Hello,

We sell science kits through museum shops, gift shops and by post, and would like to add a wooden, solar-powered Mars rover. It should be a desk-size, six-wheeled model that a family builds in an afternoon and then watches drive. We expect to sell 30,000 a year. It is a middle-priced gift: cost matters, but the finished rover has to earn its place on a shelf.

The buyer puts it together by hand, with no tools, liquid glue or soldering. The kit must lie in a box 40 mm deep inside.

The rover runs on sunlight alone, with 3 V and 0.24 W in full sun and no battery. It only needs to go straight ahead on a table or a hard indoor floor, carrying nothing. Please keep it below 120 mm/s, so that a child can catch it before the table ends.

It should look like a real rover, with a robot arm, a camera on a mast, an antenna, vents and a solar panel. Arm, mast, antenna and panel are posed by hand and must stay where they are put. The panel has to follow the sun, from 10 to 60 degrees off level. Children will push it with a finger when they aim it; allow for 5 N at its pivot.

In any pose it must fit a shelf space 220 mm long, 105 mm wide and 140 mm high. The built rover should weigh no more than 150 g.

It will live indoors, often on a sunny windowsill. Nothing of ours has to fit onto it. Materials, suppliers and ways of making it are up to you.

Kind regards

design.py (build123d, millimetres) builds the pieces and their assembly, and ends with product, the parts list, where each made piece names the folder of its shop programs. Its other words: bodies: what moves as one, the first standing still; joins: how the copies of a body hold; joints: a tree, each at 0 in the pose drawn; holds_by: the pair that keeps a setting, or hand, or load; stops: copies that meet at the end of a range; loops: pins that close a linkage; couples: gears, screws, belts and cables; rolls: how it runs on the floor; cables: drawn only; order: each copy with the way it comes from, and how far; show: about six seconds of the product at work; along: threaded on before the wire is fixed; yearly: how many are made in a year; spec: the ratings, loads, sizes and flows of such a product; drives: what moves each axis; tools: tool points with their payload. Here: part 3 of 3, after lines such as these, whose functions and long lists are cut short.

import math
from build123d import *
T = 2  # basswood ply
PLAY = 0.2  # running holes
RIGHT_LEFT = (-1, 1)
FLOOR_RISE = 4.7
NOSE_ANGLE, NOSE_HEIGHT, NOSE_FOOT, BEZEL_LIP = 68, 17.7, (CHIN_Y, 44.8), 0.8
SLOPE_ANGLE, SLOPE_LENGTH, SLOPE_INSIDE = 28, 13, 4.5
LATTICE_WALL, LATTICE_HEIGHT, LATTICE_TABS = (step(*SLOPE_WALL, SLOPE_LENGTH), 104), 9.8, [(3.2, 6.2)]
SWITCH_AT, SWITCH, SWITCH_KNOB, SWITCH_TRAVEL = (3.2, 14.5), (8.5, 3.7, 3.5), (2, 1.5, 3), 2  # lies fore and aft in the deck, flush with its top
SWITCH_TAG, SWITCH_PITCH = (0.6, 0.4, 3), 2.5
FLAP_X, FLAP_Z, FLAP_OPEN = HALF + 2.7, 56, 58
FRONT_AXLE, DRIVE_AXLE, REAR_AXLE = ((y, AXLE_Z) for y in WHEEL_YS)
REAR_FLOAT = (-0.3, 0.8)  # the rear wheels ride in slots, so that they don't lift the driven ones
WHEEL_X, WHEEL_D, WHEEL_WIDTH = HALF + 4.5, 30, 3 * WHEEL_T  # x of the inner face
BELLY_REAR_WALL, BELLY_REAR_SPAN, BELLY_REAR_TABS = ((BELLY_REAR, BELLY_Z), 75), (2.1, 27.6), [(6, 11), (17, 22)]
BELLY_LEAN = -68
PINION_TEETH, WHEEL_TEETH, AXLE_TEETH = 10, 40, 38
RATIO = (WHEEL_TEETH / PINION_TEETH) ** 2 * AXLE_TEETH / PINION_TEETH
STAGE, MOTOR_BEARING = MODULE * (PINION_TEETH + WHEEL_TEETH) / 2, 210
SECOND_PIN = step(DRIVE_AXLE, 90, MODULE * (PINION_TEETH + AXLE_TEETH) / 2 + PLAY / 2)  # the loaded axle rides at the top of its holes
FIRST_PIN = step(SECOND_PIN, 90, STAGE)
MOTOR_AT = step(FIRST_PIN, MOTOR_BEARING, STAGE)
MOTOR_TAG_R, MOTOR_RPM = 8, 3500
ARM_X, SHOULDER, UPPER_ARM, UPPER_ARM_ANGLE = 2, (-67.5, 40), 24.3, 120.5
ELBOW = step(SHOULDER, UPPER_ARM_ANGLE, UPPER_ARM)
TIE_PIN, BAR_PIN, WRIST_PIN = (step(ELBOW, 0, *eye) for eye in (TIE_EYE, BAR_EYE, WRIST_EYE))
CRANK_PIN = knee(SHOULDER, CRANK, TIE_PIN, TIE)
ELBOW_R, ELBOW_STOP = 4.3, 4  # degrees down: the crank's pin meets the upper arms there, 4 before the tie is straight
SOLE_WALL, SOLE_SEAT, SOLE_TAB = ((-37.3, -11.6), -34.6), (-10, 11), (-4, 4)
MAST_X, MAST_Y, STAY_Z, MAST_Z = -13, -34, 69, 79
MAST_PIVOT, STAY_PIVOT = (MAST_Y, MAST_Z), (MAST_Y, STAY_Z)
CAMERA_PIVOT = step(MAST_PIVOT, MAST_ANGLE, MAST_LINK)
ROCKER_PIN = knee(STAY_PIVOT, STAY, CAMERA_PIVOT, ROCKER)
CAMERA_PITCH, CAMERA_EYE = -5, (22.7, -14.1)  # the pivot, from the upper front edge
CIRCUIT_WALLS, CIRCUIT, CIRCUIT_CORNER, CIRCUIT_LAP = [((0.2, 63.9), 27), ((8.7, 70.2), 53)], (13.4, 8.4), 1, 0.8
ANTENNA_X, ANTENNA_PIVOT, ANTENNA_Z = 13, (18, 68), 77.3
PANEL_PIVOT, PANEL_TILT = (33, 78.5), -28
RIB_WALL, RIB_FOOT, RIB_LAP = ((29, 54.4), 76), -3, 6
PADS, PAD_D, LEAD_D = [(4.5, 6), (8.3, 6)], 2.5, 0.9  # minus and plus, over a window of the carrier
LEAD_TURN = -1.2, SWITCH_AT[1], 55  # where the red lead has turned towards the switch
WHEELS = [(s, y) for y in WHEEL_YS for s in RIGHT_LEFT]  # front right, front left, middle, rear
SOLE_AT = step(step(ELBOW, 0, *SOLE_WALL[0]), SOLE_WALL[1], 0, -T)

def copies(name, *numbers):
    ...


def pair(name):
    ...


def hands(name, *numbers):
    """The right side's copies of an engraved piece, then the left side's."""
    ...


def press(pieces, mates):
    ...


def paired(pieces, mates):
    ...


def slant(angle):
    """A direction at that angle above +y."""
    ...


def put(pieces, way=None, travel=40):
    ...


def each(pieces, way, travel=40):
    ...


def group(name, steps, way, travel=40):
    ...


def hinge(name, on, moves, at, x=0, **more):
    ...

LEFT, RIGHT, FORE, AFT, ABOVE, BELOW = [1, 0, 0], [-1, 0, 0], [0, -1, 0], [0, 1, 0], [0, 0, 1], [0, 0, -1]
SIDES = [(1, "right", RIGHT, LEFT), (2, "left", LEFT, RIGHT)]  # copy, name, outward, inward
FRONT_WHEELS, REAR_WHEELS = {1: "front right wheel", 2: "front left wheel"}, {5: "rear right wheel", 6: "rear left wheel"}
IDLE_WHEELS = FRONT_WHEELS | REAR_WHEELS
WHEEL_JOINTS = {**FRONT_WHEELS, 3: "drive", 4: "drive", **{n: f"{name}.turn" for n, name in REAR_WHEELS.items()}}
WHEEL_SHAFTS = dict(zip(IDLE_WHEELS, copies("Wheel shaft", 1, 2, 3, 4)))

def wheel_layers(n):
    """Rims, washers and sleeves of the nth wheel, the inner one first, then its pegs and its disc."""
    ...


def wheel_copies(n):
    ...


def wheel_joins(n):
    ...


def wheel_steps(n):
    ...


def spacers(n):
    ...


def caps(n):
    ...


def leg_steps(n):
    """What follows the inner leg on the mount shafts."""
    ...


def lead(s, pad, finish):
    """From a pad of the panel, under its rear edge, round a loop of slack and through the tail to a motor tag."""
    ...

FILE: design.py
def switched(whole):
    """A lead in two parts: past the slit it turns to the switch's middle tag, and it goes on from the front one."""
    x, y, z = SWITCH_AT[0] - SWITCH_TAG[1] / 2, SWITCH_AT[1], LEAD_TURN[2]
    through = whole["through"]
    first = [*through[:-2], ["frame", list(LEAD_TURN), LEFT], ["frame", [x, y, z], LEFT]]
    second = [["frame", [x, y - SWITCH_PITCH, z], RIGHT], *through[-2:]]
    return [{**whole, "through": part} for part in (first, second)]


THIN_PLY = [
    "Body side", "Floor", "Deck", "Chin plate", "Grille", "Bezel", "Tail wall", "Tail slope", "Tail lattice", "Tail handle", "Bulkhead",
    "Nose ring", "Nose key", "Side fin", "Right side fin", "Flap lug", "Vent flap", "Right vent flap",
    "Belly side", "Belly floor", "Belly rear", "Belly front", "Belly step", "Belly brow", "Motor plate", "Motor ring", "Motor tie", "Gear tie",
    "Inner leg", "Outer leg", "Front spacer", "Rear spacer", "Front cap", "Rear cap", "End plate",
    "Arm shelf", "Shoulder bracket", "Shoulder cheek", "Upper arm", "Arm crank", "Arm tie", "Forearm", "Tool cheek", "Tool sole",
    "Mast foot", "Mast post", "Mast link", "Mast stay", "Mast rocker", "Pin cap",
    "Camera keel", "Camera side", "Right camera side", "Camera top", "Camera floor", "Camera front", "Camera brace",
    "Inner lens ring", "Middle lens ring", "Outer lens ring", "Lens hood",
    "Instrument side", "Instrument front", "Instrument back", "Instrument lid", "Instrument cover", "Right instrument cover", "Instrument lens",
    "Deck frame", "Deck rail", "Circuit plate", "Blade", "Rest layer", "Rest top", "Deck arch",
    "Antenna base", "Antenna cheek", "Antenna stand", "Antenna arm", "Antenna dish",
    "Panel strut", "Strut clip", "Panel carrier",
]
MADE = [
    (THIN_PLY + ["Panel rib", "Wheel rim", "Wheel disc", "Hub washer"], "plywood", "maple"),
    (["Short pin", "Deck pin", "Middle pin", "Mast pin", "Shoulder pin", "Peg", "Wheel peg"], "beech", "beech"),
    (["Drive axle", "Mount shaft", "Wheel shaft", "Gear pin"], "stainless steel 304", "stainless steel"),
    (["Motor pinion", "First gear", "Second gear", "Axle gear"], "acetal (POM)", "white plastic"),
    (["Wheel sleeve"], "LDPE", "#e6b012 plastic"),
]
MOTOR, SOLAR_PANEL = "small brushed DC motor 300, 3 V, 3500 rpm", "epoxy solar panel 3 V 80 mA 0.24 W, 60 x 30 x 2.5"  # stock types, assumed
LENS_COPIES = ["Inner lens ring-1", "Middle lens ring-1", "Outer lens ring-1", "Lens hood-1"]
PANEL_COPIES = ["Solar panel-1", "Solar cells-1", "Solar conductors-1"]
GEAR_PINS, MOUNT_SHAFTS, BRACKETS = pair("Gear pin"), pair("Mount shaft"), copies("Shoulder bracket", 1, 2, 3)
CRADLE, TIES, FLAPS = ["Motor plate-1", "Motor ring-1"], ["Motor tie-1", "Gear tie-1"], hands("Vent flap")
CAMERA_PLATES = ["Camera top-1", "Camera floor-1", "Camera front-1", "Camera brace-1"]
FLOOR_UP, NOSE_OUT = FLOOR_RISE + 90, NOSE_ANGLE + 90

product = {
    "name": "Wooden solar Mars rover kit",
    "yearly": 30000,
    "pieces": {
        **{name: {"folder": name.lower().replace(" ", "_"), "material": material, "finish": finish} for names, material, finish in MADE for name in names},
        "Motor": {"bought": MOTOR, "material": "steel", "finish": "zinc steel", "grams": 21.6},
        "Motor shaft": {"bought": MOTOR, "material": "steel", "finish": "steel", "grams": 0.24},
        "Switch": {"bought": "miniature slide switch 8.5 x 3.7 x 3.5, 3 mm knob", "material": "acetal (POM)", "finish": "black plastic", "grams": 0.4},
        "Solar panel": {"bought": SOLAR_PANEL, "material": "epoxy", "finish": "black plastic", "grams": 6.5},
        "Solar cells": {"bought": SOLAR_PANEL, "material": "silicon", "finish": "#131f3f plastic", "grams": 0.5},
        "Solar conductors": {"bought": SOLAR_PANEL, "material": "copper", "finish": "tin", "grams": 0.2},
        "Foam tape": {"bought": "double-sided foam tape pad 14 x 22 x 0.8", "material": "foam", "finish": "black rubber", "grams": 0.03},
    },
    "bodies": {
        "frame": ["Floor-1"],
        "drive axle": ["Drive axle-1", "Axle gear-1", *wheel_copies(3), *wheel_copies(4)],
        "second gear": ["Second gear-1"],
        "first gear": ["First gear-1"],
        "rotor": ["Motor shaft-1", "Motor pinion-1"],
        **{name: [WHEEL_SHAFTS[n], *wheel_copies(n)] for n, name in IDLE_WHEELS.items()},
        "upper arm": [*pair("Upper arm"), *pair("Shoulder cheek"), *copies("Peg", 3, 4, 5, 6), "Middle pin-1"],
        "forearm": [*pair("Forearm"), *pair("Tool cheek"), "Tool sole-1", *copies("Middle pin", 2, 3, 4)],
        "arm crank": [*pair("Arm crank"), "Middle pin-5"],
        "arm tie": ["Arm tie-1"],
        "mast": [*pair("Mast link"), "Middle pin-6"],
        "camera": ["Camera keel-1", *hands("Camera side"), *CAMERA_PLATES, *LENS_COPIES],
        "mast rocker": [*pair("Mast rocker"), "Short pin-2"],
        "mast stay": ["Mast stay-1"],
        "panel": ["Panel carrier-1", *pair("Foam tape"), *PANEL_COPIES],
        "antenna": ["Antenna stand-1", "Antenna arm-1", "Antenna dish-1", "Peg-8"],
        **{f"{side} flap": [FLAPS[n - 1]] for n, side, _, _ in SIDES},
    },
    "joins": [
        # Belly box and drive
        *press(GEAR_PINS, pair("Belly side") + CRADLE),
        *press(CRADLE, ["Motor-1", *TIES]),
        *press(pair("Belly side"), ["Belly floor-1", "Belly rear-1", "Belly front-1", "Belly step-1", "Belly brow-1"]),
        *paired(["Motor shaft-1", "Drive axle-1"], ["Motor pinion-1", "Axle gear-1"]),
        # Body
        *press(["Floor-1"], ["Chin plate-1", "Tail wall-1", *pair("Bulkhead"), *pair("Belly side")]),
        *press(["Tail slope-1"], ["Tail wall-1", "Tail lattice-1", "Tail handle-1"]),
        *press(pair("Body side"), [*pair("Bulkhead"), *MOUNT_SHAFTS, "Panel rib-1"]),
        *press(["Switch-1"], ["Deck-1"]),
        *press(pair("Body side"), ["Floor-1", "Deck-1", "Chin plate-1", "Grille-1", "Tail slope-1", "Tail lattice-1"]),
        *press(pair("Peg"), ["Grille-1", "Bezel-1"]),
        *press(["Nose key-1"], ["Chin plate-1", *pair("Nose ring")]),
        *press(["Body side-1"], pair("Right side fin") + copies("Flap lug", 1, 3)),
        *press(["Body side-2"], pair("Side fin") + copies("Flap lug", 2, 4)),
        # Legs and wheels
        *press(MOUNT_SHAFTS, pair("Inner leg") + pair("Outer leg")),
        *[join for n in (1, 2) for layer in [*spacers(n), caps(n)] for join in paired(MOUNT_SHAFTS, layer)],
        *paired(pair("Inner leg"), pair("End plate")),
        *[join for n in range(1, len(WHEELS) + 1) for join in wheel_joins(n)],
        # Arm
        *press(BRACKETS, ["Chin plate-1", "Shoulder pin-1"]),
        *press(["Arm shelf-1"], ["Chin plate-1", "Shoulder bracket-3"]),
        *[join for n in (1, 2) for join in press(copies("Peg", 2 * n + 1, 2 * n + 2), [f"Upper arm-{n}", f"Shoulder cheek-{n}"])],
        *press(["Middle pin-1"], pair("Upper arm")),
        *press(copies("Middle pin", 2, 3, 4), pair("Forearm")),
        *press([*copies("Middle pin", 3, 4), "Tool sole-1"], pair("Tool cheek")),
        *press(["Middle pin-5"], pair("Arm crank")),
        # Mast and camera
        *press(pair("Mast post"), ["Deck-1", *pair("Mast foot"), "Mast pin-1", "Short pin-1"]),
        *press(["Mast pin-1"], pair("Pin cap")),
        *press(["Middle pin-6"], pair("Mast link")),
        *press(["Short pin-2"], pair("Mast rocker")),
        *press(["Camera keel-1", *hands("Camera side")], CAMERA_PLATES),
        *press(["Camera keel-1"], ["Lens hood-1"]),
        # Deck fittings
        *press(["Deck-1"], [*pair("Instrument side"), "Instrument front-1", "Instrument back-1", *pair("Deck rail"), *pair("Deck arch"), *pair("Antenna cheek"), *pair("Deck pin")]),
        *press(pair("Instrument side"), ["Instrument front-1", "Instrument back-1"]),
        *press(["Instrument lid-1"], ["Instrument back-1", *hands("Instrument cover")]),
        *press(["Peg-7"], ["Instrument front-1", "Instrument lens-1"]),
        *press(pair("Deck rail"), ["Deck frame-1", *pair("Circuit plate")]),
        *press(["Deck pin-1"], [*pair("Blade"), "Pin cap-3"]),
        *press(["Deck pin-2"], [*pair("Rest layer"), "Rest top-1"]),
        *press(pair("Antenna cheek"), ["Antenna base-1", "Short pin-3"]),
        *press(["Antenna arm-1"], ["Antenna stand-1", "Peg-8"]),
        *press(["Peg-8"], ["Antenna dish-1"]),
        # Solar panel
        *press(["Panel rib-1"], copies("Panel strut", 1, 2, 3, 4) + pair("Strut clip")),
        *[[pad, face, "glue"] for pad in pair("Foam tape") for face in ("Panel carrier-1", "Solar panel-1")],  # the tape's own adhesive
        ["Solar cells-1", "Solar panel-1", "glue"],  # potted in the panel's resin by its maker
    ],
    "joints": [
        hinge("drive", "frame", "drive axle", DRIVE_AXLE),
        hinge("second gear", "frame", "second gear", SECOND_PIN),
        hinge("first gear", "frame", "first gear", FIRST_PIN),
        hinge("rotor", "frame", "rotor", MOTOR_AT),
        *[hinge(name, "frame", name, FRONT_AXLE, WHEELS[n - 1][0] * WHEEL_X) for n, name in FRONT_WHEELS.items()],
        *[{"name": name, "type": "turn-slide", "on": "frame", "moves": name, "at": [WHEELS[n - 1][0] * WHEEL_X, *REAR_AXLE], "axis": ABOVE, "about": LEFT,
           "range": {"slide": list(REAR_FLOAT)}, "holds_by": "load"} for n, name in REAR_WHEELS.items()],  # the floor sets their height
        # A range ends where two pieces meet or where the tool reaches the floor; the ends shift with the other joints
        # Where a posed link is a pair of plates, both eyes hold, not only the one named
        # Crank, tie, stay and rocker don't turn all round: they swing as far as their loops take them
        hinge("shoulder", "frame", "upper arm", SHOULDER, ARM_X, range=[-29, 54], holds_by=["Shoulder pin-1", "Upper arm-1"]),
        hinge("elbow", "upper arm", "forearm", ELBOW, ARM_X, range=[-57, ELBOW_STOP], after={"shoulder": 15}, holds_by=["Middle pin-1", "Forearm-1"]),
        hinge("arm crank", "frame", "arm crank", SHOULDER, ARM_X),
        hinge("arm tie", "arm crank", "arm tie", CRANK_PIN, ARM_X),
        hinge("mast", "frame", "mast", MAST_PIVOT, MAST_X, range=[-53, 34], holds_by=["Mast pin-1", "Mast link-1"]),
        hinge("camera", "mast", "camera", CAMERA_PIVOT, MAST_X, range=[-116, 10], holds_by=["Middle pin-6", "Camera keel-1"]),
        hinge("mast stay", "frame", "mast stay", STAY_PIVOT, MAST_X),
        hinge("mast rocker", "mast stay", "mast rocker", ROCKER_PIN, MAST_X),
        hinge("panel", "frame", "panel", PANEL_PIVOT, range=[-44, 22], after={"antenna": 22}, holds_by=["Panel carrier-1", "Panel strut-3"]),
        hinge("antenna", "frame", "antenna", ANTENNA_PIVOT, ANTENNA_X, range=[-72, 22], holds_by=["Short pin-3", "Antenna stand-1"]),
        *[{"name": f"{side} flap", "type": "hinge", "on": "frame", "moves": f"{side} flap", "at": [out[0] * FLAP_X, 0, FLAP_Z], "axis": [0, -out[0], 0],
           "range": [-55, 140], "holds_by": [FLAPS[n - 1], f"Flap lug-{n}"]} for n, side, out, _ in SIDES],
    ],
    "stops": [{"joint": "elbow", "at": ELBOW_STOP, "between": ["Middle pin-5", "Upper arm-1"]}],
    "loops": [
        {"between": ["arm tie", "forearm"], "at": [ARM_X, *TIE_PIN], "axis": LEFT},
        {"between": ["mast rocker", "mast"], "at": [MAST_X, *CAMERA_PIVOT], "axis": LEFT},
    ],
    "couples": [
        {"follows": "second gear", "drive": "drive", "ratio": -AXLE_TEETH / PINION_TEETH, "between": ["Second gear-1", "Axle gear-1"]},
        {"follows": "first gear", "drive": "second gear", "ratio": -WHEEL_TEETH / PINION_TEETH, "between": ["First gear-1", "Second gear-1"]},
        {"follows": "rotor", "drive": "first gear", "ratio": -WHEEL_TEETH / PINION_TEETH, "between": ["Motor pinion-1", "First gear-1"]},
    ],
    "rolls": {"along": FORE, "driven_by": "drive", "wheels": [[joint, f"Wheel disc-{n}", *wheel_layers(n)[0]] for n, joint in WHEEL_JOINTS.items()]},
    # The panel's 80 mA, less 22 mA idle, give the motor 0.35 mN m at most; three stages pass on 70% of it.
    "drives": [{"joint": "drive", "by": ["Motor-1", "Motor shaft-1"], "rated": 0.01, "peak": 0.015, "speed": round(6 * MOTOR_RPM / RATIO)}],
    "tools": [{"on": "Tool sole-1", "at": [ARM_X, *SOLE_AT], "payload_kg": 0}],  # a dummy, which carries nothing
    # Supply: one rail, the solar panel, 3 V and 80 mA in full sun, 3.6 V open.
    # Motor: 22 mA idle, fed from the panel through the switch; red lead from the plus pad, black lead back to the minus pad, both 30 AWG.
    # The slide switch breaks the red lead. There is no cell, board, sensor or brake.
    "cables": [lead(-1, PADS[0], "black plastic"), *switched(lead(1, PADS[1], "red plastic"))],
    # Motor, switch and panel come with their leads soldered on. Panel and switch are passed up through the floor's window,
    # and the leads are laid into the slit, the rib and the lattice before the deck closes the body
    # Two plates that meet in a corner are pushed together along its mitre.
    "order": [
        put("Belly side-2"),
        *each([GEAR_PINS, "Second gear-1"], RIGHT),
        *group("axle", [put("Drive axle-1"), put("Axle gear-1", RIGHT, 60)], RIGHT, 70),
        *each(["First gear-1", "Belly step-1"], RIGHT),
        *group("motor", [
            put(["Motor-1", "Motor shaft-1"]),
            *each(["Motor pinion-1", "Motor ring-1"], LEFT),
            put("Motor plate-1", slant(MOTOR_BEARING - 90)),
            put(TIES, ABOVE),
        ], RIGHT),
        put("Belly side-1", RIGHT, 60),
        put("Belly floor-1", BELOW),
        put("Belly rear-1", slant(BELLY_REAR_WALL[1] - 90)),
        *each(["Belly front-1", "Belly brow-1"], slant(BELLY_LEAN - 90)),
        put("Floor-1", slant(FLOOR_UP)),
        put("Chin plate-1", slant(135)),
        put("Tail wall-1", slant(45)),
        put("Tail slope-1", ABOVE),
        put("Tail lattice-1", slant((SLOPE_ANGLE + LATTICE_WALL[1]) / 2)),
        put("Tail handle-1", slant(SLOPE_ANGLE - 90)),
        put(pair("Bulkhead"), slant(FLOOR_UP)),
        *[put(f"Body side-{n}", out) for n, _, out, _ in SIDES],
        *group("nose", [put("Grille-1"), *each([pair("Peg"), "Bezel-1"], slant(NOSE_OUT))], slant(NOSE_OUT)),
        put("Panel rib-1", slant(RIB_WALL[1])),
        *group("deck", [put("Deck-1"), put("Switch-1", BELOW)], ABOVE),
        *each(["Nose key-1", *pair("Nose ring")], FORE),
        put(pair("Right side fin"), RIGHT),
        put(pair("Side fin"), LEFT),
        *[s for n, side, out, _ in SIDES for s in group(f"{side} vent", [put(FLAPS[n - 1]), put(f"Flap lug-{n}", FORE), put(f"Flap lug-{n + 2}", AFT)], out)],
        *group("right legs", [put("Inner leg-1"), put(MOUNT_SHAFTS, LEFT, 30), *leg_steps(1)], RIGHT, 100),
        put("Inner leg-2", LEFT),
        *leg_steps(2),
        *wheel_steps(3), *wheel_steps(4),
        *group("blades", [put("Pin cap-3"), *each(["Deck pin-1", "Blade-2", "Blade-1"], BELOW)], ABOVE),
        *group("rest", [put("Rest top-1"), *each(["Deck pin-2", "Rest layer-2", "Rest layer-1"], BELOW)], ABOVE),
        put(pair("Deck arch"), ABOVE),
        *group("antenna", [
            put("Antenna cheek-1"),
            *each(["Short pin-3", "Antenna stand-1", "Antenna cheek-2"], LEFT),
            put("Antenna base-1", BELOW),
        ], ABOVE),
        *group("dish", [put("Antenna arm-1"), *each(["Peg-8", "Antenna dish-1"], ABOVE)], ABOVE),
        *each(["Deck frame-1", pair("Deck rail")], ABOVE),
        *[put(plate, slant(wall[1] + 90)) for plate, wall in zip(pair("Circuit plate"), CIRCUIT_WALLS)],
        *group("instrument", [
            put("Instrument front-1"),
            *each(["Peg-7", "Instrument lens-1"], FORE),
            *[put(f"Instrument side-{n}", out) for n, _, out, _ in SIDES],
            put("Instrument back-1", AFT),
        ], ABOVE),
        put("Instrument lid-1", slant(135)),
        *[{"put": [cover], "path": [[s * (T + PLAY), 0, -T - PLAY], [0, -40, 0]]} for s, cover in zip(RIGHT_LEFT, hands("Instrument cover"))],
        *group("mast", [
            put("Pin cap-1"),
            *each(["Mast pin-1", "Mast link-1", "Middle pin-6", ["Mast post-1", "Mast rocker-1"], pair("Short pin"), "Mast stay-1"], LEFT),
            *group("camera", [
                put("Camera keel-1"),
                put("Camera floor-1", slant(CAMERA_PITCH - 90)),
                put("Camera brace-1", RIGHT),
                *each(["Camera top-1", "Camera front-1", *LENS_COPIES], slant(CAMERA_PITCH + 180)),
                *map(put, hands("Camera side"), (RIGHT, LEFT)),
            ], LEFT),
            *each([["Mast post-2", "Mast rocker-2"], "Mast link-2", "Pin cap-2"], LEFT),
            *each(["Mast foot-2", "Mast foot-1"], BELOW),
        ], ABOVE),
        *group("arm", [
            put("Shoulder bracket-1"),
            *each(["Shoulder pin-1", "Shoulder cheek-1", copies("Peg", 3, 4), "Upper arm-1", "Middle pin-1"], LEFT),
            *group("half forearm", [put("Tool cheek-1"), *each([copies("Middle pin", 3, 4), "Forearm-1", "Middle pin-2"], LEFT)], LEFT),
            *each(["Arm crank-1", "Middle pin-5", "Shoulder bracket-3", "Arm tie-1", "Arm crank-2", "Forearm-2", "Tool cheek-2"], LEFT),
            *group("left upper arm", [put("Upper arm-2"), *each([copies("Peg", 5, 6), "Shoulder cheek-2"], LEFT)], LEFT),
            put("Shoulder bracket-2", LEFT),
            put("Arm shelf-1", BELOW),
            put("Tool sole-1", slant(SOLE_WALL[1] - 90)),
        ], FORE),
        *group("carrier", [put("Panel carrier-1"), *[put(f"Panel strut-{n + k}", out) for n, _, out, _ in SIDES for k in (0, 2)]], slant(RIB_WALL[1])),
        *[put(f"Strut clip-{n}", out) for n, _, out, _ in SIDES],
        *each([pair("Foam tape"), PANEL_COPIES], slant(PANEL_TILT + 90)),
    ],
    "show": [
        {"move": {"antenna": 21, "right flap": -50, "left flap": -50}, "seconds": 0.5},
        {"move": {"panel": 18}, "seconds": 0.5},
        {"move": {"drive": 620}, "seconds": 2, "steady": True},
        {"move": {"mast": 27, "camera": -45}, "seconds": 0.8},
        {"move": {"shoulder": 52, "elbow": -18, "camera": -6, "panel": 0}, "seconds": 1.1},
        {"move": {"shoulder": 8, "elbow": -22, "mast": -25, "antenna": -35}, "seconds": 1},
        {"move": {"shoulder": 0, "elbow": 0, "mast": 0, "camera": 0, "antenna": 0, "right flap": 0, "left flap": 0}, "seconds": 0.7},
    ],
    "spec": {"size": [175, 85, 100], "grams": 125, "volts": 3, "watts": 0.24,
             "loads": [{"on": "Panel carrier-1", "newtons": 5, "way": AFT, "at": [0, *PANEL_PIVOT]}]},  # a finger that aims the panel
}
